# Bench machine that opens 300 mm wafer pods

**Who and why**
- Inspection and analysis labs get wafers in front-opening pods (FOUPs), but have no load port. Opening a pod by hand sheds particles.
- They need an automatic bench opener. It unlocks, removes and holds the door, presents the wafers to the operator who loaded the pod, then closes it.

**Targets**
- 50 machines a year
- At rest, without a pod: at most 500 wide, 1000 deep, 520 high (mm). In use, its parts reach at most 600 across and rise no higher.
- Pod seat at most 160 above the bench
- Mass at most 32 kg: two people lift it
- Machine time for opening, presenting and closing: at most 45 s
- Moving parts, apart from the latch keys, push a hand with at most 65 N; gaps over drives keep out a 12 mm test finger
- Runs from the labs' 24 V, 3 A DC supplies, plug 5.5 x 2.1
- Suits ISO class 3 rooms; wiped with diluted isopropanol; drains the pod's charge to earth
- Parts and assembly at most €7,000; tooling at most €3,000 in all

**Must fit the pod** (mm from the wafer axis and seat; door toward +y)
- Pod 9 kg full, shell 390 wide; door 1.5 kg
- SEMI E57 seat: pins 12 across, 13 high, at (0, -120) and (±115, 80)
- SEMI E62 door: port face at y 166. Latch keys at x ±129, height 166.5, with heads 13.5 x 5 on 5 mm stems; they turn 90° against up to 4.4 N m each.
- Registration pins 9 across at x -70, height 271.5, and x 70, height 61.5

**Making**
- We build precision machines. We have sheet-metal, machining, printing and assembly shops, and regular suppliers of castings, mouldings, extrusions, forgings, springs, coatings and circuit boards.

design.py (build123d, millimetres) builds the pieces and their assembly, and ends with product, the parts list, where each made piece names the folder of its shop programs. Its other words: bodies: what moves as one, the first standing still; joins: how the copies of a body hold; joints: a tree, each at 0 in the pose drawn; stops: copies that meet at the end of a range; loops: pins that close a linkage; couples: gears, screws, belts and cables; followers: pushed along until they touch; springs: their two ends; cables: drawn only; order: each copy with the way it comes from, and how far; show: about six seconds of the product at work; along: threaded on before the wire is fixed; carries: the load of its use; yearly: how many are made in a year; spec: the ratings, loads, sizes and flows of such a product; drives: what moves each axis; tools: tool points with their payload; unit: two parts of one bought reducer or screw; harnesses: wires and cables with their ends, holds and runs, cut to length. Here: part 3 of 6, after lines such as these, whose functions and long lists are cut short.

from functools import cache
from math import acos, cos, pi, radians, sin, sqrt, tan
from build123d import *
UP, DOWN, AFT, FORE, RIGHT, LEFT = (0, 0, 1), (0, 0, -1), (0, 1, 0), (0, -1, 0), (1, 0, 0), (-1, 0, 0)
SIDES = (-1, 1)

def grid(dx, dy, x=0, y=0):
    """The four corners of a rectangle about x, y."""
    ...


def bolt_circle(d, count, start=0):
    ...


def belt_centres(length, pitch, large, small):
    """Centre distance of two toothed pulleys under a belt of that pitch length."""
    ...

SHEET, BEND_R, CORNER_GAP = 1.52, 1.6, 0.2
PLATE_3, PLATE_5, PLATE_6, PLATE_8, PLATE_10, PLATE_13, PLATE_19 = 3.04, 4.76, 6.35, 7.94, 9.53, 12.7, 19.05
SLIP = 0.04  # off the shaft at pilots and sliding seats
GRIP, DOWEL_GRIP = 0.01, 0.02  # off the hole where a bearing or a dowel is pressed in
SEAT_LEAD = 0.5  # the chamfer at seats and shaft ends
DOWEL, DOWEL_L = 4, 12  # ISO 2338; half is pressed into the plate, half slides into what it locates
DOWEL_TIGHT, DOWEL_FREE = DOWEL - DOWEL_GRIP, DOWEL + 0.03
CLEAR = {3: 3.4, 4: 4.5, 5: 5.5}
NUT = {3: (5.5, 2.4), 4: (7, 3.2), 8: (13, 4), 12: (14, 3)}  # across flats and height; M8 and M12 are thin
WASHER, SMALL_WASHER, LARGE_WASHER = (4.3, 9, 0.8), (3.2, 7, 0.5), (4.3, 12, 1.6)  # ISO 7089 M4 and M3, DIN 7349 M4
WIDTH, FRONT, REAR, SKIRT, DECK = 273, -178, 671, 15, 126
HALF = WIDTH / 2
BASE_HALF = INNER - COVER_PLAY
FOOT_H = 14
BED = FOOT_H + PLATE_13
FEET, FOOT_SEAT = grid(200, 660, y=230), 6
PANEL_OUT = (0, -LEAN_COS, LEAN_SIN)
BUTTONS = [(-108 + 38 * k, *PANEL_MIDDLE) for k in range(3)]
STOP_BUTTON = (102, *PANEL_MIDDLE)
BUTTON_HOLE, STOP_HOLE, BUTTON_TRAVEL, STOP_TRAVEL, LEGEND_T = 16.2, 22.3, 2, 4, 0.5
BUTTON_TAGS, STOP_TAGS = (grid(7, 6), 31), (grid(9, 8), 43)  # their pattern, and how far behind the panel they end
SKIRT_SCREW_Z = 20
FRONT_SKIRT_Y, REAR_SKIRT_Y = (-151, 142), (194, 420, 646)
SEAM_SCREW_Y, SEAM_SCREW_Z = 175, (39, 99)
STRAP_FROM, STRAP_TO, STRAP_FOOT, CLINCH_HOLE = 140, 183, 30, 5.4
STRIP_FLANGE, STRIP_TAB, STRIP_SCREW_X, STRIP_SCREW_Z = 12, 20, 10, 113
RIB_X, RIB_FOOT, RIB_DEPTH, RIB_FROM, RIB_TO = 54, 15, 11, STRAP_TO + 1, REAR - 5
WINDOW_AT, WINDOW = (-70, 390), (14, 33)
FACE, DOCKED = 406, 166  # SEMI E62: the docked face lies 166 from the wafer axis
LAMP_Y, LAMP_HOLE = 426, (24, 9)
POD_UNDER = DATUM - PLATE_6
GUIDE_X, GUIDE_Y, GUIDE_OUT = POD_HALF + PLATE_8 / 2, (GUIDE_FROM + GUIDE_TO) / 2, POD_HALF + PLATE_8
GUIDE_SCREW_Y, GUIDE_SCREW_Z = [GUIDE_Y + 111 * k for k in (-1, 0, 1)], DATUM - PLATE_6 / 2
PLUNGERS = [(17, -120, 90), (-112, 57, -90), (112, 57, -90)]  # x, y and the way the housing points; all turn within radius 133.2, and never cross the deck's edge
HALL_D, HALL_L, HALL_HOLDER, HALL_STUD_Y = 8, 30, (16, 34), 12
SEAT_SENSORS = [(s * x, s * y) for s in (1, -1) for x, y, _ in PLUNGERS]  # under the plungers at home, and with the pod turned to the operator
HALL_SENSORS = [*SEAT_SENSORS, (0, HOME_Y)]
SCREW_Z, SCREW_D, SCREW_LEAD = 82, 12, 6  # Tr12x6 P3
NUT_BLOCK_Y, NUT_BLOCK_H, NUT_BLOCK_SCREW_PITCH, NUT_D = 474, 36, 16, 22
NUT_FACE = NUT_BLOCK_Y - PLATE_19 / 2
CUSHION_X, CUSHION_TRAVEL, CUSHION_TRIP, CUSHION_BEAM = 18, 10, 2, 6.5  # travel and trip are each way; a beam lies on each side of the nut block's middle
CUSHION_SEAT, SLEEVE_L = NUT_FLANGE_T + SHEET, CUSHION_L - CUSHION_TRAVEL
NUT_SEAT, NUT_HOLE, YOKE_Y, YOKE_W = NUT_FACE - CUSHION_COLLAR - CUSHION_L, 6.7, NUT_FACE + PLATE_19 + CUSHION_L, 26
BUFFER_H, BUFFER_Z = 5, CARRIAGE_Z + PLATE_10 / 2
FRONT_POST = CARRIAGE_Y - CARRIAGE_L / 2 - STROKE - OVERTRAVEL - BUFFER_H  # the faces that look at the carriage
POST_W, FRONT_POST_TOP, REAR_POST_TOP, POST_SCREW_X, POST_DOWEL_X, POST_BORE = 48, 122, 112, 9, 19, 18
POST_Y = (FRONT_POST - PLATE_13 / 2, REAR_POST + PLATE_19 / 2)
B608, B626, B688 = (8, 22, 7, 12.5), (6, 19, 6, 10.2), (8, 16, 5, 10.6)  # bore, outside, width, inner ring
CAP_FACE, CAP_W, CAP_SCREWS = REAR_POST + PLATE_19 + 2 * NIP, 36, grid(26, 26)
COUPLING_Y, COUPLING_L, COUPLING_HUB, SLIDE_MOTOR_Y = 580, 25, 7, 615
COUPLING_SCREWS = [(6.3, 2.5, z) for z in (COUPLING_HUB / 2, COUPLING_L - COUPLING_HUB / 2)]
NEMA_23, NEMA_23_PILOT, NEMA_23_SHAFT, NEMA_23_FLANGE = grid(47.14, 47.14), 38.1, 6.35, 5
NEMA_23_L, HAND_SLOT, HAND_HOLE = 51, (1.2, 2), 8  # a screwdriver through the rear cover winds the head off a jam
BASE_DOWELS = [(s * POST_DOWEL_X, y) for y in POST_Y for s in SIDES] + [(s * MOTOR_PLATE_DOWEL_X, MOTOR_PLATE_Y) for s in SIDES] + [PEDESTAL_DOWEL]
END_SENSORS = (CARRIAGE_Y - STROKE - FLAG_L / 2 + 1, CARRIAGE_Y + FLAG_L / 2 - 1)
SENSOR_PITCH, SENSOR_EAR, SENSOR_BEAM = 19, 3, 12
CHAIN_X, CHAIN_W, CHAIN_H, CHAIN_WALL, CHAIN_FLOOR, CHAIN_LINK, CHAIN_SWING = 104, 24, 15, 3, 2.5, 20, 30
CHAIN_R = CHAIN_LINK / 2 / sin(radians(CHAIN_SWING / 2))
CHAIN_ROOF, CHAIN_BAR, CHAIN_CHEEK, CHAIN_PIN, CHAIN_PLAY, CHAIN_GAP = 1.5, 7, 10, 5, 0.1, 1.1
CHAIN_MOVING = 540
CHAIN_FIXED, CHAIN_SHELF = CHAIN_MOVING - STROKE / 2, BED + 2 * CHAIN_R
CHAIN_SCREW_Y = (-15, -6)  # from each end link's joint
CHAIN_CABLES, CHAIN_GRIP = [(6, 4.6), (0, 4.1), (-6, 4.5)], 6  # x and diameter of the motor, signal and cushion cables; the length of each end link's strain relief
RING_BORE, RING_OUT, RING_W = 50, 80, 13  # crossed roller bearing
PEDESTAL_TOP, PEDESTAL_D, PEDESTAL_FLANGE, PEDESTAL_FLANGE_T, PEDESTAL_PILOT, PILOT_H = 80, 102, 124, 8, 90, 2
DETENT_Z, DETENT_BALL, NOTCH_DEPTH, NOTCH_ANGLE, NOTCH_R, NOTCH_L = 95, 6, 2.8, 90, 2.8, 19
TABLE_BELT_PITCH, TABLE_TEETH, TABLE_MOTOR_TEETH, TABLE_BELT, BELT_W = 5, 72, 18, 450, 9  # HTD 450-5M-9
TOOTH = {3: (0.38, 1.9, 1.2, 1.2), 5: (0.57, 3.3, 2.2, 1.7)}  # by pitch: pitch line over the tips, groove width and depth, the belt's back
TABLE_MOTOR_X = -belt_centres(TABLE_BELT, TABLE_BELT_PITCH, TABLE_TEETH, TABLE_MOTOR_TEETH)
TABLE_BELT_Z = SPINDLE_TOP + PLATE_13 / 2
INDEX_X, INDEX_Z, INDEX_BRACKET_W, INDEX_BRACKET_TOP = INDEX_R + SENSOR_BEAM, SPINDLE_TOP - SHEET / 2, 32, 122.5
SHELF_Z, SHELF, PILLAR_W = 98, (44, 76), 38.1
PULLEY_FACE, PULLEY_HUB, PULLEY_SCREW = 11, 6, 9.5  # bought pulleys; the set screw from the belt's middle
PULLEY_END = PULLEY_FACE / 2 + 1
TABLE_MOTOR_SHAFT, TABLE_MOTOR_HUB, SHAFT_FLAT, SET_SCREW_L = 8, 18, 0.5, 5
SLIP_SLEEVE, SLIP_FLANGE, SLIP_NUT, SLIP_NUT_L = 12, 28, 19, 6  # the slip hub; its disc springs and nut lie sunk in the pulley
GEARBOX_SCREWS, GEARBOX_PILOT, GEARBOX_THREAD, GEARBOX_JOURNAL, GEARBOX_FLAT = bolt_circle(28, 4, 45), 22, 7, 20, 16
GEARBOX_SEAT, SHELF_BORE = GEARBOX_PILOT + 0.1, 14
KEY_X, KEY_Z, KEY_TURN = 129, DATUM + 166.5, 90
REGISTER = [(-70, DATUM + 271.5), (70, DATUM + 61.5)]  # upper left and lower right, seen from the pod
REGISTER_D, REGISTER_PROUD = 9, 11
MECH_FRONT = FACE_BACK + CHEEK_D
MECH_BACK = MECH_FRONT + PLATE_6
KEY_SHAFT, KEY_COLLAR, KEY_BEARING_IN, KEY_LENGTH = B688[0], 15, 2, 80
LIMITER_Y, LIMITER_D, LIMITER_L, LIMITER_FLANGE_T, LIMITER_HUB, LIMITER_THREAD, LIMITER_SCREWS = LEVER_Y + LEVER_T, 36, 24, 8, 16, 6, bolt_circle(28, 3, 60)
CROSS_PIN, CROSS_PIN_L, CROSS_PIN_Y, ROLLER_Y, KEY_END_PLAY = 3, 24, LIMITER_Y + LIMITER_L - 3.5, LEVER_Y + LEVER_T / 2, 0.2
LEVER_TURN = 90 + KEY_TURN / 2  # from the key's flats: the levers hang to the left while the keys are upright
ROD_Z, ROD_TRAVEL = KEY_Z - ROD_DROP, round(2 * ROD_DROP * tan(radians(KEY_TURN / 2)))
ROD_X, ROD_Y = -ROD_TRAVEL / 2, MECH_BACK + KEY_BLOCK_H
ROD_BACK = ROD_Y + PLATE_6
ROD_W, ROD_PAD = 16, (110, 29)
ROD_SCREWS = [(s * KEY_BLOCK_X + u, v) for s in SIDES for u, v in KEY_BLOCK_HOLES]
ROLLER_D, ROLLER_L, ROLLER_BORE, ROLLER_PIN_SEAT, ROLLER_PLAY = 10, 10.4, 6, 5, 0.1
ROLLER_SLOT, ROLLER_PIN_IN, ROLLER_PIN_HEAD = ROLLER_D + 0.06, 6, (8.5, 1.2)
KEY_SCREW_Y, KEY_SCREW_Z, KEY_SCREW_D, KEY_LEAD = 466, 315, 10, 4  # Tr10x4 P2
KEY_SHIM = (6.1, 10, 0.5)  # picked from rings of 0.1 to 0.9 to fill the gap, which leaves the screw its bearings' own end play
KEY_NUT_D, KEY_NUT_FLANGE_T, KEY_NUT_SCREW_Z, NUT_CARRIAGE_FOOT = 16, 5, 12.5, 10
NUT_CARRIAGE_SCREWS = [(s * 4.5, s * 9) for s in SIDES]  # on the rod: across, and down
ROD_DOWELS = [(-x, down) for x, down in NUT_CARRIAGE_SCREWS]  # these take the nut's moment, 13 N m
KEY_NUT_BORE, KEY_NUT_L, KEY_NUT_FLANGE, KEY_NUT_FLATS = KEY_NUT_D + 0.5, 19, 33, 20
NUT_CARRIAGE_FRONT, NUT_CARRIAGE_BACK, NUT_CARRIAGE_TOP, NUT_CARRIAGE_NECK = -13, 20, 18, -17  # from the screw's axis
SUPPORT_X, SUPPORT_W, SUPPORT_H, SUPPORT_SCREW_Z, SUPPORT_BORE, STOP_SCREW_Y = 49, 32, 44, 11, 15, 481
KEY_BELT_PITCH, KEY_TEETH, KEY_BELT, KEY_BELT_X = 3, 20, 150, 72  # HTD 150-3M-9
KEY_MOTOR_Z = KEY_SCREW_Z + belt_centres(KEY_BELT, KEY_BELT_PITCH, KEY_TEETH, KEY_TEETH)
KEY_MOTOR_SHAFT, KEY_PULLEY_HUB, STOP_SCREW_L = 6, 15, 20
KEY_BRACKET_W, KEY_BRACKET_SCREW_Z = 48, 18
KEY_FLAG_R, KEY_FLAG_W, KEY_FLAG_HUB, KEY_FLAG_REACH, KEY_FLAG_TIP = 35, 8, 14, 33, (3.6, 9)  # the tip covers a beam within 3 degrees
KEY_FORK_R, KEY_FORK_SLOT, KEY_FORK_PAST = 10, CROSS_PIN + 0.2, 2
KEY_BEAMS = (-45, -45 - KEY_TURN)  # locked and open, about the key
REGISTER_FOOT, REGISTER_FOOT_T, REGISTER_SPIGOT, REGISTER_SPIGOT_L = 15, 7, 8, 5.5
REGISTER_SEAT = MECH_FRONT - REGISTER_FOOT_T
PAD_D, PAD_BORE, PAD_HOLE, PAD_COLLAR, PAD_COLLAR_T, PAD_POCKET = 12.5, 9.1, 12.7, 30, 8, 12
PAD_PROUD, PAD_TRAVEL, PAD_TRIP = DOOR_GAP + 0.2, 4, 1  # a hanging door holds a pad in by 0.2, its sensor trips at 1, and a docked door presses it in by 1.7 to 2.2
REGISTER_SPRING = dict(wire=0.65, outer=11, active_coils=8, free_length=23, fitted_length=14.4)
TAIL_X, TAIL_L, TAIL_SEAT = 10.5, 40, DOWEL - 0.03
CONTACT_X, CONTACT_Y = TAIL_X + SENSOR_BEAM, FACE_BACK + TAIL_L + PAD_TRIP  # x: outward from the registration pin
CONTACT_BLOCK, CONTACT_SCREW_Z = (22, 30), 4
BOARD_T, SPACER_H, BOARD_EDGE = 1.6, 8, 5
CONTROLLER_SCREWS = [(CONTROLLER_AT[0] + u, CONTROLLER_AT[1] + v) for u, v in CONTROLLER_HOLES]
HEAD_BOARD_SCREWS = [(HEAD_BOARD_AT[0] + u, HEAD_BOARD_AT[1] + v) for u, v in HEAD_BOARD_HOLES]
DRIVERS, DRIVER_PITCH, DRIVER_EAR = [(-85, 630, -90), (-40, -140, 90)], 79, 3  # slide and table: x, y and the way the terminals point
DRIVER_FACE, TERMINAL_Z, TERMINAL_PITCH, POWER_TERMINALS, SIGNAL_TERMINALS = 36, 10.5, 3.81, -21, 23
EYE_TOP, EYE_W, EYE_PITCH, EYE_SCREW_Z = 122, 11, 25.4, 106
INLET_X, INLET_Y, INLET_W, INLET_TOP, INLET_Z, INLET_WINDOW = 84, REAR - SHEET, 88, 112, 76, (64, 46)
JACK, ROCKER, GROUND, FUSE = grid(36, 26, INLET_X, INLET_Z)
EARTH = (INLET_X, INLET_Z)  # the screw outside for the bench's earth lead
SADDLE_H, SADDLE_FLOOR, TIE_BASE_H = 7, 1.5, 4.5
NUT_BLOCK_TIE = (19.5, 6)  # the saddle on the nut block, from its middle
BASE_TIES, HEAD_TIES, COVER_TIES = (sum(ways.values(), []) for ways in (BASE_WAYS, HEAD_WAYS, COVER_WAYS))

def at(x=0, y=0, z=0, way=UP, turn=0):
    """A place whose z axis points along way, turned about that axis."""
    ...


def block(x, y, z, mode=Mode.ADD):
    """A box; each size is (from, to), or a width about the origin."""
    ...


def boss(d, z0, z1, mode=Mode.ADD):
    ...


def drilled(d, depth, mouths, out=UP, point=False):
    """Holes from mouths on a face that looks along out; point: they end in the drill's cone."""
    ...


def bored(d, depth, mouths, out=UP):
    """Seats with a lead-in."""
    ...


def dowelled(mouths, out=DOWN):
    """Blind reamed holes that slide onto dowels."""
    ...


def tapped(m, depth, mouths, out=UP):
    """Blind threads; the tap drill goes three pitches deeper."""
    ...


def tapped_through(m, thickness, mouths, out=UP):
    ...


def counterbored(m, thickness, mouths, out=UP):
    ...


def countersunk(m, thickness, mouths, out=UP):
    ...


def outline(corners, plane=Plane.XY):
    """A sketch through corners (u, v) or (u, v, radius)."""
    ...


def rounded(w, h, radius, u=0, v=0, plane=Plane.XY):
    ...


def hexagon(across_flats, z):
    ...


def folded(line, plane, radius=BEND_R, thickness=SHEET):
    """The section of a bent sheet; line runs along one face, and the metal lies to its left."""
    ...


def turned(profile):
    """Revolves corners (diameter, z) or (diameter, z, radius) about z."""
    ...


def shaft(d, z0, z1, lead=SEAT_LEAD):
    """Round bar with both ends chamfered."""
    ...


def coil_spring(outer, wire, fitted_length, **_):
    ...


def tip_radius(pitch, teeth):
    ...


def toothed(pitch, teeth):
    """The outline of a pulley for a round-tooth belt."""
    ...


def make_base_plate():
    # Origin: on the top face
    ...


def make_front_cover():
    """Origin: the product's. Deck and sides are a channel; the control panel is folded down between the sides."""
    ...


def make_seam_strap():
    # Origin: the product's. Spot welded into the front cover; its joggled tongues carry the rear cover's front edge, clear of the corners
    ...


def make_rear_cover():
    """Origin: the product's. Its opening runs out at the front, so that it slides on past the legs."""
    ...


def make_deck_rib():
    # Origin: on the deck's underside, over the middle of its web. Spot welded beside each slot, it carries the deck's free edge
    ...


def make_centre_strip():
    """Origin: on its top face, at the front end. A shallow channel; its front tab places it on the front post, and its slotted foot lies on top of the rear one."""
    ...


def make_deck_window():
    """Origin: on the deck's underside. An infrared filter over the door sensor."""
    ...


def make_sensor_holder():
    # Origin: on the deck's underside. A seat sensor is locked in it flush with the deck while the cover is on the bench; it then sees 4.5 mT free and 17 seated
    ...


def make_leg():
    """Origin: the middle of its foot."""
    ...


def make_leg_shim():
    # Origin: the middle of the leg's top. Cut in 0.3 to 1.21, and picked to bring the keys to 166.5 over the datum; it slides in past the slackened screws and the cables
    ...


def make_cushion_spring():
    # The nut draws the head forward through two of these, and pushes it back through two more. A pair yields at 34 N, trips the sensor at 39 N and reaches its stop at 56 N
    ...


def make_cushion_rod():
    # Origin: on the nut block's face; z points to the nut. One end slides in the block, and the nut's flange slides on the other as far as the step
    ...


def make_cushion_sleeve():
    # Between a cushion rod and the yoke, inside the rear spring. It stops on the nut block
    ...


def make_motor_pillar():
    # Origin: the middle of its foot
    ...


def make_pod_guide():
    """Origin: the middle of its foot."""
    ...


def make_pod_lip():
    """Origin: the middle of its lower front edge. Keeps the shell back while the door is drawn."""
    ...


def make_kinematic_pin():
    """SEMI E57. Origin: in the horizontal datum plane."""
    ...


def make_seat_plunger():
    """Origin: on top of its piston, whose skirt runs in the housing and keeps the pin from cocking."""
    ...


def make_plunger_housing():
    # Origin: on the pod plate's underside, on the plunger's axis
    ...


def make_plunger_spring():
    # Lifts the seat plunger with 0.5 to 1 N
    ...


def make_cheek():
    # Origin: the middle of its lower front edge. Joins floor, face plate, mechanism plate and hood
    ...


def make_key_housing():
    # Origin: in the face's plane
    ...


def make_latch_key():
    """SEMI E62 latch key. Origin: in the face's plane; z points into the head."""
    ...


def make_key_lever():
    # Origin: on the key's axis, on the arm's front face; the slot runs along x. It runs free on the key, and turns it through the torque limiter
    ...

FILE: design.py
def make_key_rod():
    # Origin: the middle of the face that lies on the blocks; z points to the back
    back = lambda places: [(x, y, PLATE_6) for x, y in places]
    with BuildPart() as rod:
        with BuildSketch() as sketch:
            SlotCenterToCenter(2 * KEY_X, ROD_W)
            Rectangle(*ROD_PAD)
            fillet([v for v in sketch.vertices() if abs(abs(v.X) - ROD_PAD[0] / 2) < 0.01 and abs(v.Y) < ROD_W / 2 + 0.01], 5)
        extrude(amount=PLATE_6)
        drilled(ROLLER_PIN_SEAT, PLATE_6, back([(s * KEY_X, 0) for s in SIDES]))
        counterbored(3, PLATE_6, back(ROD_SCREWS))
        tapped_through(4, PLATE_6, back(NUT_CARRIAGE_SCREWS))
        drilled(DOWEL_TIGHT, PLATE_6, back(ROD_DOWELS))
    return rod.part


def make_roller():
    # Runs in the lever's slot
    with BuildPart() as roller:
        boss(ROLLER_D, 0, ROLLER_L)
        chamfer(roller.edges().filter_by(GeomType.CIRCLE), 0.4)
        drilled(ROLLER_BORE, ROLLER_L, [(0, 0, ROLLER_L)])
    return roller.part


def make_roller_pin():
    # Origin: on the shoulder that is pressed against the rod
    journal, seat, neck = ROLLER_BORE - 0.05, ROLLER_PIN_SEAT + 0.03, ROLLER_L + 2 * ROLLER_PLAY
    head, top = ROLLER_PIN_HEAD[0], neck + ROLLER_PIN_HEAD[1]
    with BuildPart() as pin:
        turned([(0, -ROLLER_PIN_IN), (seat - 0.6, -ROLLER_PIN_IN), (seat, SEAT_LEAD - ROLLER_PIN_IN), (seat, 0), (journal, 0), (journal, neck), (head, neck), (head, top), (0, top)])
    return pin.part


def make_nut_carriage():
    # Origin: its middle on the key screw's axis. Its foot lies on the back of the rod
    seat, rod = ROD_BACK - KEY_SCREW_Y, ROD_Z - KEY_SCREW_Z
    pad = seat + NUT_CARRIAGE_FOOT
    foot, neck, top, front, back = rod - ROD_PAD[1] / 2, NUT_CARRIAGE_NECK, NUT_CARRIAGE_TOP, NUT_CARRIAGE_FRONT, NUT_CARRIAGE_BACK
    with BuildPart() as carriage:
        side = [(seat, foot), (pad, foot, 2), (pad, neck, 5), (back, neck, 2), (back, top, 4), (front, top, 4), (front, neck, 2), (seat, neck, 5)]
        extrude(outline(side, Plane.YZ), PLATE_19 / 2, both=True)
        drilled(KEY_NUT_BORE, PLATE_19, [(PLATE_19 / 2, 0, 0)], RIGHT)
        tapped(3, 9, [(-PLATE_19 / 2, 0, s * KEY_NUT_SCREW_Z) for s in SIDES], LEFT)
        for d, places in ((CLEAR[4], NUT_CARRIAGE_SCREWS), (DOWEL_FREE, ROD_DOWELS)):
            drilled(d, NUT_CARRIAGE_FOOT, [(x, pad, rod - down) for x, down in places], AFT)
    return carriage.part


def upright(width):
    """The outline of a bracket on the mechanism plate, about the shaft that it carries; x points to the back."""
    foot = MECH_BACK - KEY_SCREW_Y
    return outline([(foot, -width / 2), (foot + SUPPORT_H, -width / 2, 6), (foot + SUPPORT_H, width / 2, 6), (foot, width / 2)])


def make_screw_support():
    # Origin: on the key screw's axis, on the inner face. Each support takes the thrust one way
    with BuildPart() as support:
        extrude(upright(SUPPORT_W), PLATE_10)
        bored(B626[1] - GRIP, B626[2], [(0, 0, 0)], DOWN)
        drilled(SUPPORT_BORE, PLATE_10, [(0, 0, 0)], DOWN)
        tapped_through(4, PLATE_10, [(STOP_SCREW_Y - KEY_SCREW_Y, 0, 0)], DOWN)
        tapped(4, 11, [(MECH_BACK - KEY_SCREW_Y, s * SUPPORT_SCREW_Z, PLATE_10 / 2) for s in SIDES], LEFT)
        dowelled([(MECH_BACK - KEY_SCREW_Y, 0, PLATE_10 / 2)], LEFT)
    return support.part


def make_key_motor_bracket():
    # Origin: on the gearbox's face
    with BuildPart() as bracket:
        extrude(upright(KEY_BRACKET_W), PLATE_10)
        bored(GEARBOX_SEAT, PILOT_H + 0.2, [(0, 0, 0)], DOWN)
        drilled(SUPPORT_BORE, PLATE_10, [(0, 0, 0)], DOWN)
        counterbored(3, PLATE_10, [(x, y, PLATE_10) for x, y in GEARBOX_SCREWS])
        tapped(4, 11, [(MECH_BACK - KEY_SCREW_Y, s * KEY_BRACKET_SCREW_Z, PLATE_10 / 2) for s in SIDES], LEFT)
    return bracket.part


def make_key_flag():
    # Origin: on the key's rear end. Two forks key it to the cross pin. Its tip darkens one beam at locked and another at open; anywhere else both are clear
    blade, (tip_w, tip_l), pin = KEY_FLAG_R - SHEET / 2, KEY_FLAG_TIP, CROSS_PIN_Y - FACE - KEY_LENGTH
    prong = pin - KEY_FORK_PAST
    with BuildPart() as flag:
        boss(KEY_FLAG_HUB, 0, SHEET)
        extrude(folded([(0, 0), (blade, 0), (blade, tip_l - KEY_FLAG_REACH)], Plane.XZ), KEY_FLAG_W / 2, both=True)
        block((blade, blade + SHEET), tip_w, (-KEY_FLAG_REACH, tip_l - KEY_FLAG_REACH))
        extrude(folded([(-KEY_FORK_R, prong), (-KEY_FORK_R, 0), (KEY_FORK_R, 0), (KEY_FORK_R, prong)], Plane.YZ), KEY_FLAG_W / 2, both=True)
        with BuildSketch(Plane.XZ), Locations((0, prong)):
            SlotCenterToCenter(2 * (KEY_FORK_PAST + 1), KEY_FORK_SLOT, rotation=90)
        extrude(amount=KEY_FORK_R + SHEET, both=True, mode=Mode.SUBTRACT)
        drilled(CLEAR[3], SHEET, [(0, 0, SHEET)])
    return flag.part


def make_registration_pin():
    # SEMI E62. Origin: in the face's plane; z points into the head. It stands fast in the mechanism plate
    d, spigot, seat, foot = REGISTER_D - SLIP, REGISTER_SPIGOT - 0.02, REGISTER_SEAT - FACE, MECH_FRONT - FACE
    end = foot + REGISTER_SPIGOT_L
    with BuildPart() as pin:
        turned([(0, -REGISTER_PROUD), (d, -REGISTER_PROUD, 3), (d, seat), (REGISTER_FOOT, seat), (REGISTER_FOOT, foot), (spigot, foot), (spigot, end - 0.3), (spigot - 0.6, end), (0, end)])
        tapped(4, 12, [(0, 0, end)])
    return pin.part


def make_door_pad():
    # Origin: in the face's plane; z points into the head. It slides on a registration pin and bears on the door, and carries a contact sensor's tail
    collar, end, seat = PLATE_6 + PAD_COLLAR_T, REGISTER_SEAT - FACE - PAD_TRAVEL, REGISTER_SEAT - FACE - REGISTER_SPRING["fitted_length"]
    with BuildPart() as pad:
        turned([(PAD_BORE, -PAD_PROUD), (PAD_D, -PAD_PROUD, 0.5), (PAD_D, PLATE_6), (PAD_COLLAR, PLATE_6), (PAD_COLLAR, collar), (REGISTER_FOOT, collar), (REGISTER_FOOT, end),
                (PAD_POCKET, end), (PAD_POCKET, seat), (PAD_BORE, seat)])
        drilled(TAIL_SEAT, PAD_COLLAR_T, [(TAIL_X, 0, collar)])
    return pad.part


def make_registration_spring():
    # Keeps the door, whose weight the pins carry, against the key heads with 1.5 N. Docked, both together push the pod with 3.8 N, where an empty one holds 13
    return coil_spring(**REGISTER_SPRING)


def make_contact_block():
    # Origin: the foot of the face that carries a door contact sensor
    with BuildPart() as holder:
        block((0, PLATE_10), (0, CONTACT_BLOCK[0]), CONTACT_BLOCK[1])
        tapped_through(3, PLATE_10, [(0, CONTACT_Y - MECH_BACK, s * SENSOR_PITCH / 2) for s in SIDES], LEFT)
        tapped(3, 8, [(PLATE_10 / 2, 0, s * CONTACT_SCREW_Z) for s in SIDES], FORE)
    return holder.part


# ---- Standard parts

HEX_KEY = {3: 2.5, 4: 3, 5: 4}
SMALL_HEX_KEY = {3: 2, 4: 2.5, 5: 3}


@cache
def cap_screw(m, length):
    """ISO 4762"""
    head = {3: 5.5, 4: 7, 5: 8.5}[m]
    with BuildPart() as screw:
        turned([(0, -length), (0.8 * m, -length), (m, 0.1 * m - length), (m, 0), (head, 0), (head, 0.9 * m), (0.9 * head, m), (0, m)])
        extrude(hexagon(HEX_KEY[m], m), -0.55 * m, mode=Mode.SUBTRACT)
    return screw.part


@cache
def button_screw(m, length):
    """ISO 7380"""
    head, height = 1.9 * m, 0.55 * m
    with BuildPart() as screw:
        with BuildSketch(Plane.XZ):
            with BuildLine():
                side = Polyline((0.4 * m, height), (0, height), (0, -length), (0.4 * m, -length), (m / 2, 0.1 * m - length), (m / 2, 0), (head / 2, 0), (head / 2, 0.15 * height))
                RadiusArc(side @ 0, side @ 1, head / 2)
            make_face()
        revolve(axis=Axis.Z)
        extrude(hexagon(SMALL_HEX_KEY[m], height), -0.6 * height, mode=Mode.SUBTRACT)
    return screw.part


@cache
def sunk_screw(m, length):
    """ISO 10642"""
    with BuildPart() as screw:
        turned([(0, -length), (0.8 * m, -length), (m, 0.1 * m - length), (m, -0.62 * m), (2.24 * m, 0), (0, 0)])
        extrude(hexagon(SMALL_HEX_KEY[m], 0), -0.44 * m, mode=Mode.SUBTRACT)
    return screw.part


@cache
def set_screw(m, length):
    """ISO 4026"""
    with BuildPart() as screw:
        turned([(0, -length), (0.76 * m, -length), (m, 0.12 * m - length), (m, 0), (0, 0)])
        extrude(hexagon(m / 2, 0), -m / 2, mode=Mode.SUBTRACT)
    return screw.part


@cache
def hex_nut(m):
    across_flats, height = NUT[m]
    with BuildPart() as nut:
        extrude(hexagon(across_flats, 0), height)
        drilled(m, height, [(0, 0, height)])
    return nut.part


@cache
def dowel(d, length):
    """ISO 2338"""
    with BuildPart() as pin:
        shaft(d, 0, length, 0.1 * d)
    return pin.part


@cache
def ring(bore, outside, height):
    """A washer, bearing ring or round nut; with no bore a stud or magnet."""
    with BuildPart() as part:
        boss(outside, 0, height)
        if bore:
            drilled(bore, height, [(0, 0, height)])
    return part.part


def inner_ring(bearing):
    return ring(bearing[0], bearing[3], bearing[2])


def outer_ring(bearing):
    return ring(bearing[3] + 0.1, bearing[1], bearing[2])


@cache
def clinch_nut():
    with BuildPart() as nut:
        turned([(4, -0.9), (CLINCH_HOLE, -0.9), (CLINCH_HOLE, 0), (7.9, 0), (7.9, 2), (4, 2)])
    return nut.part


@cache
def board_spacer():
    with BuildPart() as spacer:
        extrude(hexagon(5.5, 0), SPACER_H)
        boss(3, -6, 0)
        drilled(3, 6, [(0, 0, SPACER_H)])
    return spacer.part


@cache
def tie_mount():
    """A screw-down saddle; the wires run along x."""
    with BuildPart() as mount:
        extrude(rounded(15, 9.5, 2), SADDLE_H)
        block(5, 9.5, (3.5, 5.5), Mode.SUBTRACT)
        drilled(CLEAR[3], SADDLE_H, [(0, 0, SADDLE_H)])
        drilled(6.2, SADDLE_H - SADDLE_FLOOR, [(0, 0, SADDLE_H)])
    return mount.part


@cache
def tie_base():
    """Self-adhesive; the wires run along x."""
    with BuildPart() as base:
        extrude(rounded(19, 19, 1.5), 1.8)
        block(9, 7, (0, TIE_BASE_H))
        block(4, 7, (1.8, 3.3), Mode.SUBTRACT)
    return base.part


# ---- Bought units


@cache
def rubber_foot():
    with BuildPart() as foot:
        turned([(5.5, 0), (30, 0), (25, -FOOT_H, 2), (12, -FOOT_H), (12, -FOOT_SEAT), (5.5, -FOOT_SEAT)])
    return foot.part


@cache
def buffer():
    with BuildPart() as part:
        turned([(0, -8), (4, -8), (4, 0), (10, 0), (10, BUFFER_H, 1), (0, BUFFER_H)])
    return part.part


def rail_section(width, height, play=0):
    """A profile rail with a ball groove in each flank."""
    half, groove = width / 2 + play, 0.7 * height
    flank = [(half, 0), (half, groove - 1.5), (half - 1.2, groove), (half, groove + 1.5), (half, height + play)]
    return outline(flank + [(-u, v) for u, v in flank[::-1]], Plane.YZ)


@cache
def guide_rail(width, height, length, holes, m, sunk):
    """Along x."""
    with BuildPart() as rail:
        extrude(rail_section(width, height), length / 2, both=True)
        drilled(CLEAR[m], height, [(x, 0, height) for x in holes])
        drilled({3: 6, 4: 7.5}[m], sunk, [(x, 0, height) for x in holes])
    return rail.part


@cache
def guide_block(rail, width, length, steel, foot, top, holes, m, depth, nipple=False):
    """Origin: on the rail's seat. A steel body between two end caps with wipers; one cap has a grease nipple, or a port."""
    with BuildPart() as part:
        block(steel, width, (foot, top))
        block(length, width - 1, (foot, top - 0.7))
        extrude(rail_section(*rail, 0.04), length, both=True, mode=Mode.SUBTRACT)
        drilled(m, depth, [(x, y, top) for x, y in holes])
        if nipple:
            with Locations(at(length / 2, 0, top - 7, RIGHT)):
                for d, z0, z1 in ((7, 0, 2), (3, 2, 3.5), (4.5, 3.5, 5.3)):
                    boss(d, z0, z1)
        else:
            drilled(1.5, 3, [(length / 2, 0, top - 2.5)], RIGHT)
    return part.part


def slide_screw():
    """Origin: on the front bearing's shoulder. Journals 8, lock thread M8x1, drive end 6.35."""
    shoulder, nut_end = CAP_FACE - 2 * B608[2] - FRONT_POST, COUPLING_Y - 0.5 - FRONT_POST
    with BuildPart() as screw:
        shaft(B608[0], -B608[2] - 2, nut_end)
        shaft(SCREW_D, 0.5, shoulder)
        shaft(NEMA_23_SHAFT, shoulder, nut_end + 12)
    return screw.part


def key_screw():
    """Origin: midway between the bearings. The drive end has a flat."""
    with BuildPart() as screw:
        shaft(B626[0], -SUPPORT_X - B626[2] - 1, KEY_BELT_X + 6)
        shaft(KEY_SCREW_D, -SUPPORT_X, SUPPORT_X - KEY_SHIM[2])
        block((B626[0] / 2 - SHAFT_FLAT, B626[0]), B626[0], (SUPPORT_X + PLATE_10, KEY_BELT_X + 6), Mode.SUBTRACT)
    return screw.part


def flange_nut(bore, body, length, flange, flats, thickness, hole, d, inserts=()):
    """Origin: on the flange's seat, the body toward -z, the holes along x."""
    with BuildPart() as nut:
        boss(flange, 0, thickness)
        block(flange, flats, (0, thickness), Mode.INTERSECT)
        boss(body, -length, 0)
        drilled(bore + 0.1, length + thickness, [(0, 0, thickness)])
        drilled(d, thickness, [(s * hole, 0, thickness) for s in SIDES])
        for x, y in inserts:
            tapped_through(3, thickness, [(x, y, thickness)])
    return nut.part

def beam_coupling():
    with BuildPart() as coupling:
        boss(19, 0, COUPLING_L)
        drilled(NEMA_23_SHAFT, COUPLING_L, [(0, 0, COUPLING_L)])
        for k in range(4):
            block(20, ((-1) ** k * -5, (-1) ** k * 10), (8.5 + 2.5 * k, 9 + 2.5 * k), Mode.SUBTRACT)
        for x, y, z in COUPLING_SCREWS:  # each hub's slit and clamp screw
            block((0, 10), 0.8, (z - COUPLING_HUB / 2, z + COUPLING_HUB / 2), Mode.SUBTRACT)
            drilled(5.8, 8, [(x, y, z)], FORE)
            drilled(3.2, y, [(x, y, z)], AFT)
            tapped_through(3, 9, [(x, 0, z)], AFT)
    return coupling.part


def stepper_section(width, corner, z):
    with BuildSketch(Plane.XY.offset(z)) as sketch:
        Rectangle(width, width)
        chamfer(sketch.vertices(), corner)
    return sketch.sketch


def slide_motor():
    """NEMA 23, 51 long. Origin: on its face."""
    with BuildPart() as motor:
        extrude(rounded(55.6, 55.6, 4), -NEMA_23_L)  # laminations
        for z in (0, -39):  # end bells
            extrude(rounded(56.4, 56.4, 4, plane=Plane.XY.offset(z)), -12)
        for x, y in NEMA_23:
            extrude(rounded(18, 18, 4, 1.19 * x, 1.19 * y, Plane.XY.offset(-NEMA_23_FLANGE)), -46, mode=Mode.SUBTRACT)
        drilled(6, 1, [(x, y, -NEMA_23_L) for x, y in grid(30, 30)], DOWN)  # tie screws
        boss(NEMA_23_PILOT, 0, 1.6)
        block((-34, -28), 16, (-50, -41))  # lead outlet
        drilled(5, 5, [(x, y, 0) for x, y in NEMA_23])
        drilled(NEMA_23_SHAFT + 0.1, NEMA_23_L + 1.6, [(0, 0, 1.6)])
    return motor.part


def gearbox(length, output):
    boss(36, -length, 0)
    boss(GEARBOX_PILOT, 0, PILOT_H)
    drilled(3, GEARBOX_THREAD, [(x, y, 0) for x, y in GEARBOX_SCREWS])
    drilled(output + 0.1, GEARBOX_JOURNAL + PILOT_H, [(0, 0, PILOT_H)])


def table_motor():
    """NEMA 17 with a planetary gearbox. Origin: on the gearbox's face."""
    with BuildPart() as motor:
        extrude(stepper_section(42, 6, -28), -41)  # laminations
        for z in (-28, -59):  # end bells
            extrude(stepper_section(42, 4, z), -10)
        block((21, 26), 16, (-68, -59))  # lead outlet
        gearbox(28, TABLE_MOTOR_SHAFT)
    return motor.part


def key_motor():
    """A brushed motor with a planetary gearbox. Origin: on the gearbox's face."""
    with BuildPart() as motor:
        boss(35, -92, -35)
        boss(13, -96, -92)
        for s in SIDES:
            block(4, (s * 13, s * 13.5), (-98, -92))  # solder tags
        gearbox(35, KEY_MOTOR_SHAFT)
    return motor.part


def motor_shaft(d, inside, out, flat=0, slot=None):
    with BuildPart() as output:
        shaft(d, 0.1 - inside, out)
        if flat:
            block((d / 2 - SHAFT_FLAT, d), d, (out - flat, out), Mode.SUBTRACT)
        if slot:
            block(slot[0], d, (-inside, slot[1] - inside), Mode.SUBTRACT)
    return output.part


def flanged_rim(pitch, teeth):
    extrude(toothed(pitch, teeth), PULLEY_FACE / 2, both=True)
    for s in SIDES:
        boss(2 * tip_radius(pitch, teeth) + 4.5, s * PULLEY_FACE / 2, s * PULLEY_END)


@cache
def small_pulley(pitch, teeth, bore, hub):
    """Origin: in the belt's middle plane; the hub lies toward -z, its set screw along x."""
    with BuildPart() as pulley:
        flanged_rim(pitch, teeth)
        boss(hub, -PULLEY_END - PULLEY_HUB, -PULLEY_END)
        drilled(bore, 2 * PULLEY_END + PULLEY_HUB, [(0, 0, PULLEY_END)])
        drilled(3, hub / 2, [(hub / 2, 0, -PULLEY_SCREW)], RIGHT)
    return pulley.part


def slip_hub():
    """Origin: in the belt's middle plane. Collar, flange with its lining, sleeve, and the nut over the second lining and the disc springs."""
    with BuildPart() as hub:
        boss(TABLE_MOTOR_HUB, -PULLEY_END - PULLEY_HUB, -PULLEY_END)
        boss(SLIP_FLANGE, -PULLEY_END - 1.4, -PULLEY_END)
        boss(SLIP_SLEEVE, -PULLEY_END, PULLEY_END)
        boss(SLIP_NUT, PULLEY_END - SLIP_NUT_L, PULLEY_END)
        drilled(2, 2, [(x, y, PULLEY_END) for x, y in bolt_circle((SLIP_SLEEVE + SLIP_NUT) / 2, 2)])  # for a pin spanner
        drilled(TABLE_MOTOR_SHAFT, 2 * PULLEY_END + PULLEY_HUB, [(0, 0, PULLEY_END)])
        drilled(3, TABLE_MOTOR_HUB / 2, [(TABLE_MOTOR_HUB / 2, 0, -PULLEY_SCREW)], RIGHT)
    return hub.part


def slip_pulley():
    with BuildPart() as pulley:
        flanged_rim(TABLE_BELT_PITCH, TABLE_MOTOR_TEETH)
        drilled(SLIP_SLEEVE + 0.1, 2 * PULLEY_END, [(0, 0, PULLEY_END)])
        drilled(SLIP_NUT + 0.5, SLIP_NUT_L, [(0, 0, PULLEY_END)])
    return pulley.part


def belt_loop(first, second, centres):
    """The outline round two circles, the second at x = centres."""
    a = acos((first - second) / centres)
    on = lambda x, r, s: (x + r * cos(a), s * r * sin(a))
    with BuildSketch() as sketch:
        with BuildLine():
            ThreePointArc(on(0, first, 1), (-first, 0), on(0, first, -1))
            ThreePointArc(on(centres, second, -1), (centres + second, 0), on(centres, second, 1))
            for s in SIDES:
                Line(on(0, first, s), on(centres, second, s))
        make_face()
    return sketch.sketch


def timing_belt(length, pitch, first, second):
    """Origin: on the first pulley's axis, in the belt's middle plane."""
    centres, (over, width, depth, back) = belt_centres(length, pitch, first, second), TOOTH[pitch]
    a, b = tip_radius(pitch, first), tip_radius(pitch, second)
    outside, lands, pitch_line = belt_loop(a + back, b + back, centres), belt_loop(a, b, centres), belt_loop(a + over, b + over, centres).wire()
    start = pitch_line.param_at_point((-a - over, 0))
    teeth = [(start + k * pitch / length) % 1 for k in range(length // pitch)]
    with BuildSketch() as inside:
        add(lands)
        with Locations(*[Plane(pitch_line @ t, pitch_line % t) for t in teeth]):
            SlotOverall(2 * (over + depth) - 0.2, width - 0.2, rotation=90, mode=Mode.SUBTRACT)
    with BuildPart() as belt:
        extrude(outside, BELT_W / 2, both=True)
        extrude(inside.sketch, BELT_W / 2, both=True, mode=Mode.SUBTRACT)
    return belt.part


@cache
def limiter_flange():
    """Origin: on the face that is screwed to the lever."""
    with BuildPart() as flange:
        shaft(LIMITER_D, 0, LIMITER_FLANGE_T)
        drilled(LIMITER_HUB + 0.1, LIMITER_FLANGE_T, [(0, 0, 0)], DOWN)
        drilled(3, LIMITER_THREAD, [(x, y, 0) for x, y in LIMITER_SCREWS], DOWN)
    return flange.part


@cache
def limiter_hub():
    """With its ball ring, disc springs and adjusting nut; the cross pin lies along y."""
    with BuildPart() as hub:
        for d, z0, z1 in ((LIMITER_HUB, 0.2, LIMITER_L), (LIMITER_D, LIMITER_FLANGE_T + 0.1, 10.5), (32, 10.5, 13), (26, 13, 17)):
            boss(d, z0, z1)
        drilled(KEY_SHAFT, LIMITER_L, [(0, 0, LIMITER_L)])
        drilled(CROSS_PIN, LIMITER_HUB, [(0, LIMITER_HUB / 2, CROSS_PIN_Y - LIMITER_Y)], AFT)
    return hub.part


def detent_body():
    """Origin: the ball's centre as it lies in the notch."""
    with BuildPart() as body:
        boss(10, -1, 22)
        drilled(DETENT_BALL + 0.1, 6, [(0, 0, -1)], DOWN)
        extrude(hexagon(5, 22), -4, mode=Mode.SUBTRACT)
    return body.part


def detent_ball():
    with BuildPart() as ball:
        Sphere(DETENT_BALL / 2)
    return ball.part


@cache
def slot_sensor():
    """Origin: on its seat under the beam, which runs along x; the lead leaves toward +y."""
    with BuildPart() as sensor:
        extrude(rounded(26, 7, 2), SENSOR_EAR)
        block(13, (-3.5, 12), (0, 6.5))
        for s in SIDES:
            block((s * 2.5, s * 6.5), 7, (0, 15.5))
        drilled(3.2, SENSOR_EAR, [(s * SENSOR_PITCH / 2, 0, SENSOR_EAR) for s in SIDES])
    return sensor.part


@cache
def hall_sensor():
    """A threaded barrel. Origin: the middle of its face."""
    with BuildPart() as sensor:
        shaft(HALL_D, -HALL_L, 0)
    return sensor.part


def door_sensor():
    """Origin: the middle of its lens face."""
    with BuildPart() as sensor:
        extrude(rounded(EYE_W, 31, 1), -20)
        drilled(7, 0.4, [(0, s * 4.5, 0) for s in SIDES])
        drilled(3, EYE_W, [(EYE_W / 2, s * EYE_PITCH / 2, EYE_SCREW_Z - EYE_TOP) for s in SIDES], RIGHT)
    return sensor.part


@cache
def stepper_driver():
    """It lies on its heat plate; the terminals look along +x."""
    with BuildPart() as driver:
        extrude(rounded(55, 86, 2), DRIVER_EAR)
        block(55, 70, (DRIVER_EAR, 21))
        with Locations((-6, 0, 0)), GridLocations(0, 6, 1, 9):  # vents
            block(30, 2, (20, 21), Mode.SUBTRACT)
        for middle, poles in ((POWER_TERMINALS, 6), (SIGNAL_TERMINALS, 4)):  # supply and windings; step, direction, common and enable
            block((27.5, DRIVER_FACE), (middle - 2 * poles, middle + 2 * poles), (5, 16))
            drilled(2.8, 1.5, [(DRIVER_FACE - 4, middle + (k - (poles - 1) / 2) * TERMINAL_PITCH, 16) for k in range(poles)])
        block((27.5, 29), (-6, 12), (7, 13))  # current and microstep switches
        drilled(CLEAR[4], DRIVER_EAR, [(0, s * DRIVER_PITCH / 2, DRIVER_EAR) for s in SIDES])
    return driver.part


def chain_joint(y, inner, hollow=1):
    """The side plates' ends: stop faces for both ends of the swing, and half-thick cheeks, of which the outer take the pins. hollow: the side, up or down, to which the chain bends."""
    relief, edge, cheek = CHAIN_H / 2 * tan(radians(CHAIN_SWING / 2)), hollow * CHAIN_H / 2, (CHAIN_WALL - CHAIN_PLAY) / 2
    stops = [(CHAIN_GAP / 2, -edge), (CHAIN_GAP / 2, 0), (CHAIN_GAP / 2 + relief, edge)]
    extrude(outline([(y + s * u, v) for s in SIDES for u, v in stops[::s]], Plane.YZ), CHAIN_W / 2, both=True, mode=Mode.SUBTRACT)
    with Locations(*[at(s * CHAIN_W / 2, y, way=(s, 0, 0)) for s in SIDES]):
        boss(CHAIN_CHEEK, -CHAIN_WALL, 0)
        if inner:
            boss(CHAIN_CHEEK + 2 * CHAIN_GAP, cheek - CHAIN_WALL, 0, Mode.SUBTRACT)
        else:
            boss(CHAIN_CHEEK + 2 * CHAIN_GAP, -CHAIN_WALL, -cheek, Mode.SUBTRACT)
            boss(CHAIN_PIN, -SEAT_LEAD, 0, Mode.SUBTRACT)


def chain_trough(sides, floor):
    block(CHAIN_W, sides, CHAIN_H)
    block(CHAIN_W - 2 * CHAIN_WALL, sides, CHAIN_H, Mode.SUBTRACT)
    block(CHAIN_W, floor, (-CHAIN_H / 2, CHAIN_FLOOR - CHAIN_H / 2))


def chain_link():
    """Origin: at its first joint, with the pins of the link before."""
    bar = tuple((CHAIN_LINK + s * CHAIN_BAR) / 2 for s in SIDES)
    with BuildPart() as link:
        chain_trough((0, CHAIN_LINK), bar)
        block(CHAIN_W, bar, (CHAIN_H / 2 - CHAIN_ROOF, CHAIN_H / 2))
        chain_joint(0, inner=False)
        chain_joint(CHAIN_LINK, inner=True)
        with Locations(*[at(s * CHAIN_W / 2, way=(s, 0, 0)) for s in SIDES]):
            boss(CHAIN_PIN, -CHAIN_WALL, -SEAT_LEAD)
    return link.part


def energy_chain():
    # Origin: on the pitch line, at the fixed end link's joint. Its joints are drawn stiff
    run, link, anchor = round(CHAIN_MOVING + CHAIN_LINK - CHAIN_FIXED), chain_link(), chain_end(fixed=True)
    bend = [Pos(0, run, CHAIN_R) * Rot(a, 0, 0) * Pos(0, 0, -CHAIN_R) * Rot(CHAIN_SWING / 2 * (a < 180), 0, 0) for a in range(0, 181, CHAIN_SWING)]
    with BuildPart() as chain:
        add(anchor)
        with Locations(*[Pos(0, y, 0) for y in range(0, run, CHAIN_LINK)], *bend):
            add(link)
    return chain.part


def chain_end(fixed=False):
    """An end link with its strain relief. Origin: on the pitch line, at its joint."""
    with BuildPart() as link:
        chain_trough((-CHAIN_LINK, 0), (-CHAIN_LINK, 0))
        block(CHAIN_W, (-CHAIN_LINK - CHAIN_GRIP, -CHAIN_LINK), CHAIN_H)
        for x, d in CHAIN_CABLES:
            drilled(d, CHAIN_GRIP, [(x, -CHAIN_LINK, 0)], AFT)
        countersunk(3, CHAIN_FLOOR, [(0, y, CHAIN_FLOOR - CHAIN_H / 2) for y in CHAIN_SCREW_Y])
        chain_joint(0, inner=fixed, hollow=1 if fixed else -1)
    return link.part


@cache
def button_body():
    """16 mm series. Origin: on the panel's face."""
    with BuildPart() as body:
        extrude(rounded(18, 18, 1), 7)
        extrude(rounded(15.2, 15.2, 0.6, plane=Plane.XY.offset(1)), 6, mode=Mode.SUBTRACT)
        boss(16, -11, 0)
        boss(14.5, -24, -11)
        with Locations(*BUTTON_TAGS[0]):
            block(2.8, 0.5, (-BUTTON_TAGS[1], -24))  # contact and lamp tags
    return body.part


@cache
def button_lens():
    with BuildPart() as lens:
        extrude(rounded(15, 15, 0.6, plane=Plane.XY.offset(1 + BUTTON_TRAVEL)), 6.5)
        fillet(lens.edges().group_by(Axis.Z)[-1], 0.5)
    return lens.part


def stop_body():
    """22 mm series, in one body with its contacts. Origin: on the panel's face."""
    with BuildPart() as body:
        turned([(0, -36), (20.5, -36), (20.5, -12), (22, -12), (22, LEGEND_T), (29, LEGEND_T), (29, 11, 1), (25, 11), (25, 19), (0, 19)])
        with Locations(*STOP_TAGS[0]):
            block(2.8, 0.5, (-STOP_TAGS[1], -36))
    return body.part


def stop_mushroom():
    foot = 11 + STOP_TRAVEL
    with BuildPart() as mushroom:
        turned([(25.2, foot), (29, foot), (29, 31, 2.5), (0, 32), (0, 19 + STOP_TRAVEL), (25.2, 19 + STOP_TRAVEL)])
    return mushroom.part


def status_lamp():
    """Snaps into the hood. Origin: on the hood's face."""
    w, d = LAMP_HOLE[0] / 2 - 0.1, LAMP_HOLE[1] - 0.2
    with BuildPart() as lamp:
        extrude(rounded(28, 12, 1), 4)
        chamfer(lamp.edges().group_by(Axis.Z)[-1], 0.6)
        block(2 * w, d, (-14, 0))
        for s in SIDES:
            extrude(outline([(s * w, -SHEET), (s * (w + 0.6), -SHEET), (s * w, -6)], Plane.XZ), 2, both=True)
            block((s * 5, s * 5.5), 2.8, (-20, -14))
    return lamp.part


def rocker_switch():
    with BuildPart() as switch:
        block(21, 15, (0, 2))
        block(19, 12.7, (-11, 0))
        extrude(outline([(-8.3, 2), (8.3, 2), (8.3, 5), (-8.3, 3)], Plane.XZ), 5, both=True)
        for s in SIDES:
            block((s * 3.1, s * 3.9), 4.8, (-17, -11))
    return switch.part


def supply_jack():
    with BuildPart() as jack:
        turned([(0, -13), (6.5, -13), (6.5, -8), (8, -8), (8, 0), (10, 0), (10, 2), (5.6, 2), (5.6, -7), (2, -7), (2, 1), (0, 1)])
    return jack.part


def fuse_holder():
    with BuildPart() as holder:
        turned([(0, -26), (10.5, -26), (10.5, -10), (12, -10), (12, 0), (15, 0), (15, 3), (12, 3), (12, 6, 1), (0, 6)])
        block(1.2, 12, (4.5, 6), Mode.SUBTRACT)
        for s in SIDES:
            block((s * 3, s * 3.5), 2.8, (-32, -26))
    return holder.part


# ---- Places that several copies share

KEYS = [at(s * KEY_X, FACE, KEY_Z, AFT) for s in SIDES]
LIMITERS = [key * at(z=LIMITER_Y - FACE, turn=LEVER_TURN) for key in KEYS]
ROD = at(ROD_X, ROD_Y, ROD_Z, AFT)
SUPPORTS = [at(s * SUPPORT_X, KEY_SCREW_Y, KEY_SCREW_Z, (s, 0, 0)) for s in SIDES]
KEY_MOTOR = at(SUPPORT_X, KEY_SCREW_Y, KEY_MOTOR_Z, RIGHT)
KEY_PULLEYS = [at(KEY_BELT_X, KEY_SCREW_Y, z, RIGHT) for z in (KEY_SCREW_Z, KEY_MOTOR_Z)]
KEY_NUT = at(ROD_X - PLATE_19 / 2, KEY_SCREW_Y, KEY_SCREW_Z, LEFT, 90)
KEY_BEARINGS = [key * Pos(0, 0, z) for key in KEYS for z in (KEY_BEARING_IN, MECH_BACK - FACE - B688[2])]
SLIDE_BEARINGS = [at(0, y, SCREW_Z, AFT) for y in (FRONT_POST - B608[2], CAP_FACE - 2 * B608[2], CAP_FACE - B608[2])]
SLIDE_NUT, COUPLING, SLIDE_MOTOR = at(0, NUT_SEAT, SCREW_Z, FORE), at(0, COUPLING_Y, SCREW_Z, AFT, 180), at(0, SLIDE_MOTOR_Y, SCREW_Z, FORE)
CUSHIONS, CUSHION_FRONTS, CUSHION_REARS = ([at(s * CUSHION_X, y, SCREW_Z, FORE) for s in SIDES] for y in (NUT_FACE, NUT_SEAT - CUSHION_SEAT, YOKE_Y))
TABLE_MOTOR, TABLE_MOTOR_PULLEY = at(TABLE_MOTOR_X, 0, SHELF_Z), at(TABLE_MOTOR_X, 0, TABLE_BELT_Z)
GUIDE_SCREWS = [at(s * GUIDE_OUT, y, GUIDE_SCREW_Z, (s, 0, 0)) for s in SIDES for y in GUIDE_SCREW_Y]
CUPS = [at(x, y, POD_UNDER, UP, a) for x, y, a in PLUNGERS]
PADS = [Pos(x, 0, z) * Rot(0, 90 - 90 * s, 0) for s, (x, z) in zip(SIDES, REGISTER)]  # x points outward
NUT_BLOCK_TOP = at(0, NUT_BLOCK_Y, SCREW_Z + NUT_BLOCK_H / 2)
LOCKED_SENSORS, OPEN_SENSORS = ([key * at(z=MECH_BACK - FACE, turn=a) * at(KEY_FLAG_R, turn=lead) for key in KEYS] for a, lead in zip(KEY_BEAMS, (180, 0)))
UPPER_CONTACT, LOWER_CONTACT = (p * at(CONTACT_X, CONTACT_Y, 0, LEFT, -90) for p in PADS)
FRONT_TRIP, REAR_TRIP = (NUT_BLOCK_TOP * at(0, s * CUSHION_BEAM, turn=90 - 90 * s) for s in SIDES)
SLOT_SENSORS = [*[at(0, y, BED, UP, 180) for y in END_SENSORS], *LOCKED_SENSORS, LOWER_CONTACT, REAR_TRIP, at(INDEX_X, 0, INDEX_Z, LEFT, -90), *OPEN_SENSORS, UPPER_CONTACT, FRONT_TRIP]
SPACERS = [at(x, y, BED) for x, y in CONTROLLER_SCREWS] + [at(x, MECH_BACK, z, AFT) for x, z in HEAD_BOARD_SCREWS]
TIE_MOUNTS = [at(x, y, BED, UP, a) for x, y, a in BASE_TIES] + [at(x, MECH_BACK, z, AFT, a) for x, z, a in HEAD_TIES] + [NUT_BLOCK_TOP * at(*NUT_BLOCK_TIE, turn=-90)]
TIE_BASES = [at(x, y, DECK - SHEET, DOWN, -a) for x, y, a in COVER_TIES]
HALLS, HOLDERS, DOOR_SENSOR = [at(x, y, DECK) for x, y in HALL_SENSORS], [at(x, y, DECK - SHEET) for x, y in SEAT_SENSORS], at(*WINDOW_AT, EYE_TOP)
STEPPER_DRIVERS = [at(x, y, BED, UP, a) for x, y, a in DRIVERS]
PANEL_BUTTONS, PANEL_STOP = [at(*p, PANEL_OUT) for p in BUTTONS], at(*STOP_BUTTON, PANEL_OUT)
AT_JACK, AT_ROCKER, AT_GROUND, AT_FUSE, AT_EARTH = (at(x, INLET_Y, z, AFT) for x, z in (JACK, ROCKER, GROUND, FUSE, EARTH))
STOP_REACH = SUPPORT_X - (ROD_TRAVEL + PLATE_19) / 2
TABLE_BEARING = (RING_BORE, RING_OUT, RING_W, 64)

if __name__ == "__main__":
    leg, pillar, guide, lip, kinematic_pin, cheek = make_leg(), make_motor_pillar(), make_pod_guide(), make_pod_lip(), make_kinematic_pin(), make_cheek()
    plunger, plunger_housing, plunger_spring = make_seat_plunger(), make_plunger_housing(), make_plunger_spring()
    key_housing, latch_key, lever, roller, roller_pin = make_key_housing(), make_latch_key(), make_key_lever(), make_roller(), make_roller_pin()
    support, registration_pin, registration_spring = make_screw_support(), make_registration_pin(), make_registration_spring()
    cushion_rod, cushion_sleeve, cushion_spring = make_cushion_rod(), make_cushion_sleeve(), make_cushion_spring()
    sensor_holder, deck_rib, leg_shim, door_pad, key_flag = make_sensor_holder(), make_deck_rib(), make_leg_shim(), make_door_pad(), make_key_flag()
    contact_block, half_in = make_contact_block(), at(z=-DOWEL_L / 2)
    assembly = Compound(children=[
        at(z=BED) * make_base_plate(),  # Base plate-1
        *[at(x, y, BED) * half_in * dowel(DOWEL, DOWEL_L) for x, y in BASE_DOWELS],  # Base dowel
        *[at(x, y, FOOT_H) * rubber_foot() for x, y in FEET],  # Foot
        *[at(x, y, FOOT_H - FOOT_SEAT, DOWN) * button_screw(5, 16) for x, y in FEET],  # Foot screw
        at() * make_front_cover(),  # Front cover-1
        at() * make_seam_strap(),  # Seam strap-1
        at() * make_rear_cover(),  # Rear cover-1
        *[at(s * RIB_X, (RIB_FROM + RIB_TO) / 2, DECK - SHEET, UP, 90 - 90 * s) * deck_rib for s in SIDES],  # Deck rib
        at(0, FRONT_POST, DECK) * make_centre_strip(),  # Centre strip-1
        at(*WINDOW_AT, DECK - SHEET) * make_deck_window(),  # Deck window-1
        *[at(s * (BASE_HALF - SHEET), SEAM_SCREW_Y, z, (-s, 0, 0)) * clinch_nut() for s in SIDES for z in SEAM_SCREW_Z],  # Clinch nut
        *[at(s * HALF, SEAM_SCREW_Y, z, (s, 0, 0)) * button_screw(4, 8) for s in SIDES for z in SEAM_SCREW_Z],  # Seam screw
        *[at(s * HALF, y, SKIRT_SCREW_Z, (s, 0, 0)) * button_screw(4, 10) for s in SIDES for y in FRONT_SKIRT_Y + REAR_SKIRT_Y],  # Cover screw
        *[at(0, y, SKIRT_SCREW_Z, out) * button_screw(4, 10) for y, out in ((FRONT, FORE), (REAR, AFT))],  # Cover screw
        *[at(s * STRIP_SCREW_X, FRONT_POST + SHEET, STRIP_SCREW_Z, AFT) * button_screw(4, 10) for s in SIDES],  # Strip screw
        *[at(s * STRIP_SCREW_X, POST_Y[1], REAR_POST_TOP + SHEET) * ring(*WASHER) for s in SIDES],  # Strip washer
        *[at(s * STRIP_SCREW_X, POST_Y[1], REAR_POST_TOP + SHEET + WASHER[2]) * button_screw(4, 10) for s in SIDES],  # Strip screw

        *[p * button_body() for p in PANEL_BUTTONS],  # Button body
        *[p * button_lens() for p in PANEL_BUTTONS],  # Button lens
        *[p * at(z=-SHEET, way=DOWN) * ring(16, 20, 4) for p in PANEL_BUTTONS],  # Button nut
        PANEL_STOP * ring(STOP_HOLE, 60, LEGEND_T),  # Stop legend-1
        PANEL_STOP * stop_body(),  # Stop body-1
        PANEL_STOP * stop_mushroom(),  # Stop mushroom-1
        PANEL_STOP * at(z=-SHEET, way=DOWN) * ring(22, 28, 5),  # Stop nut-1
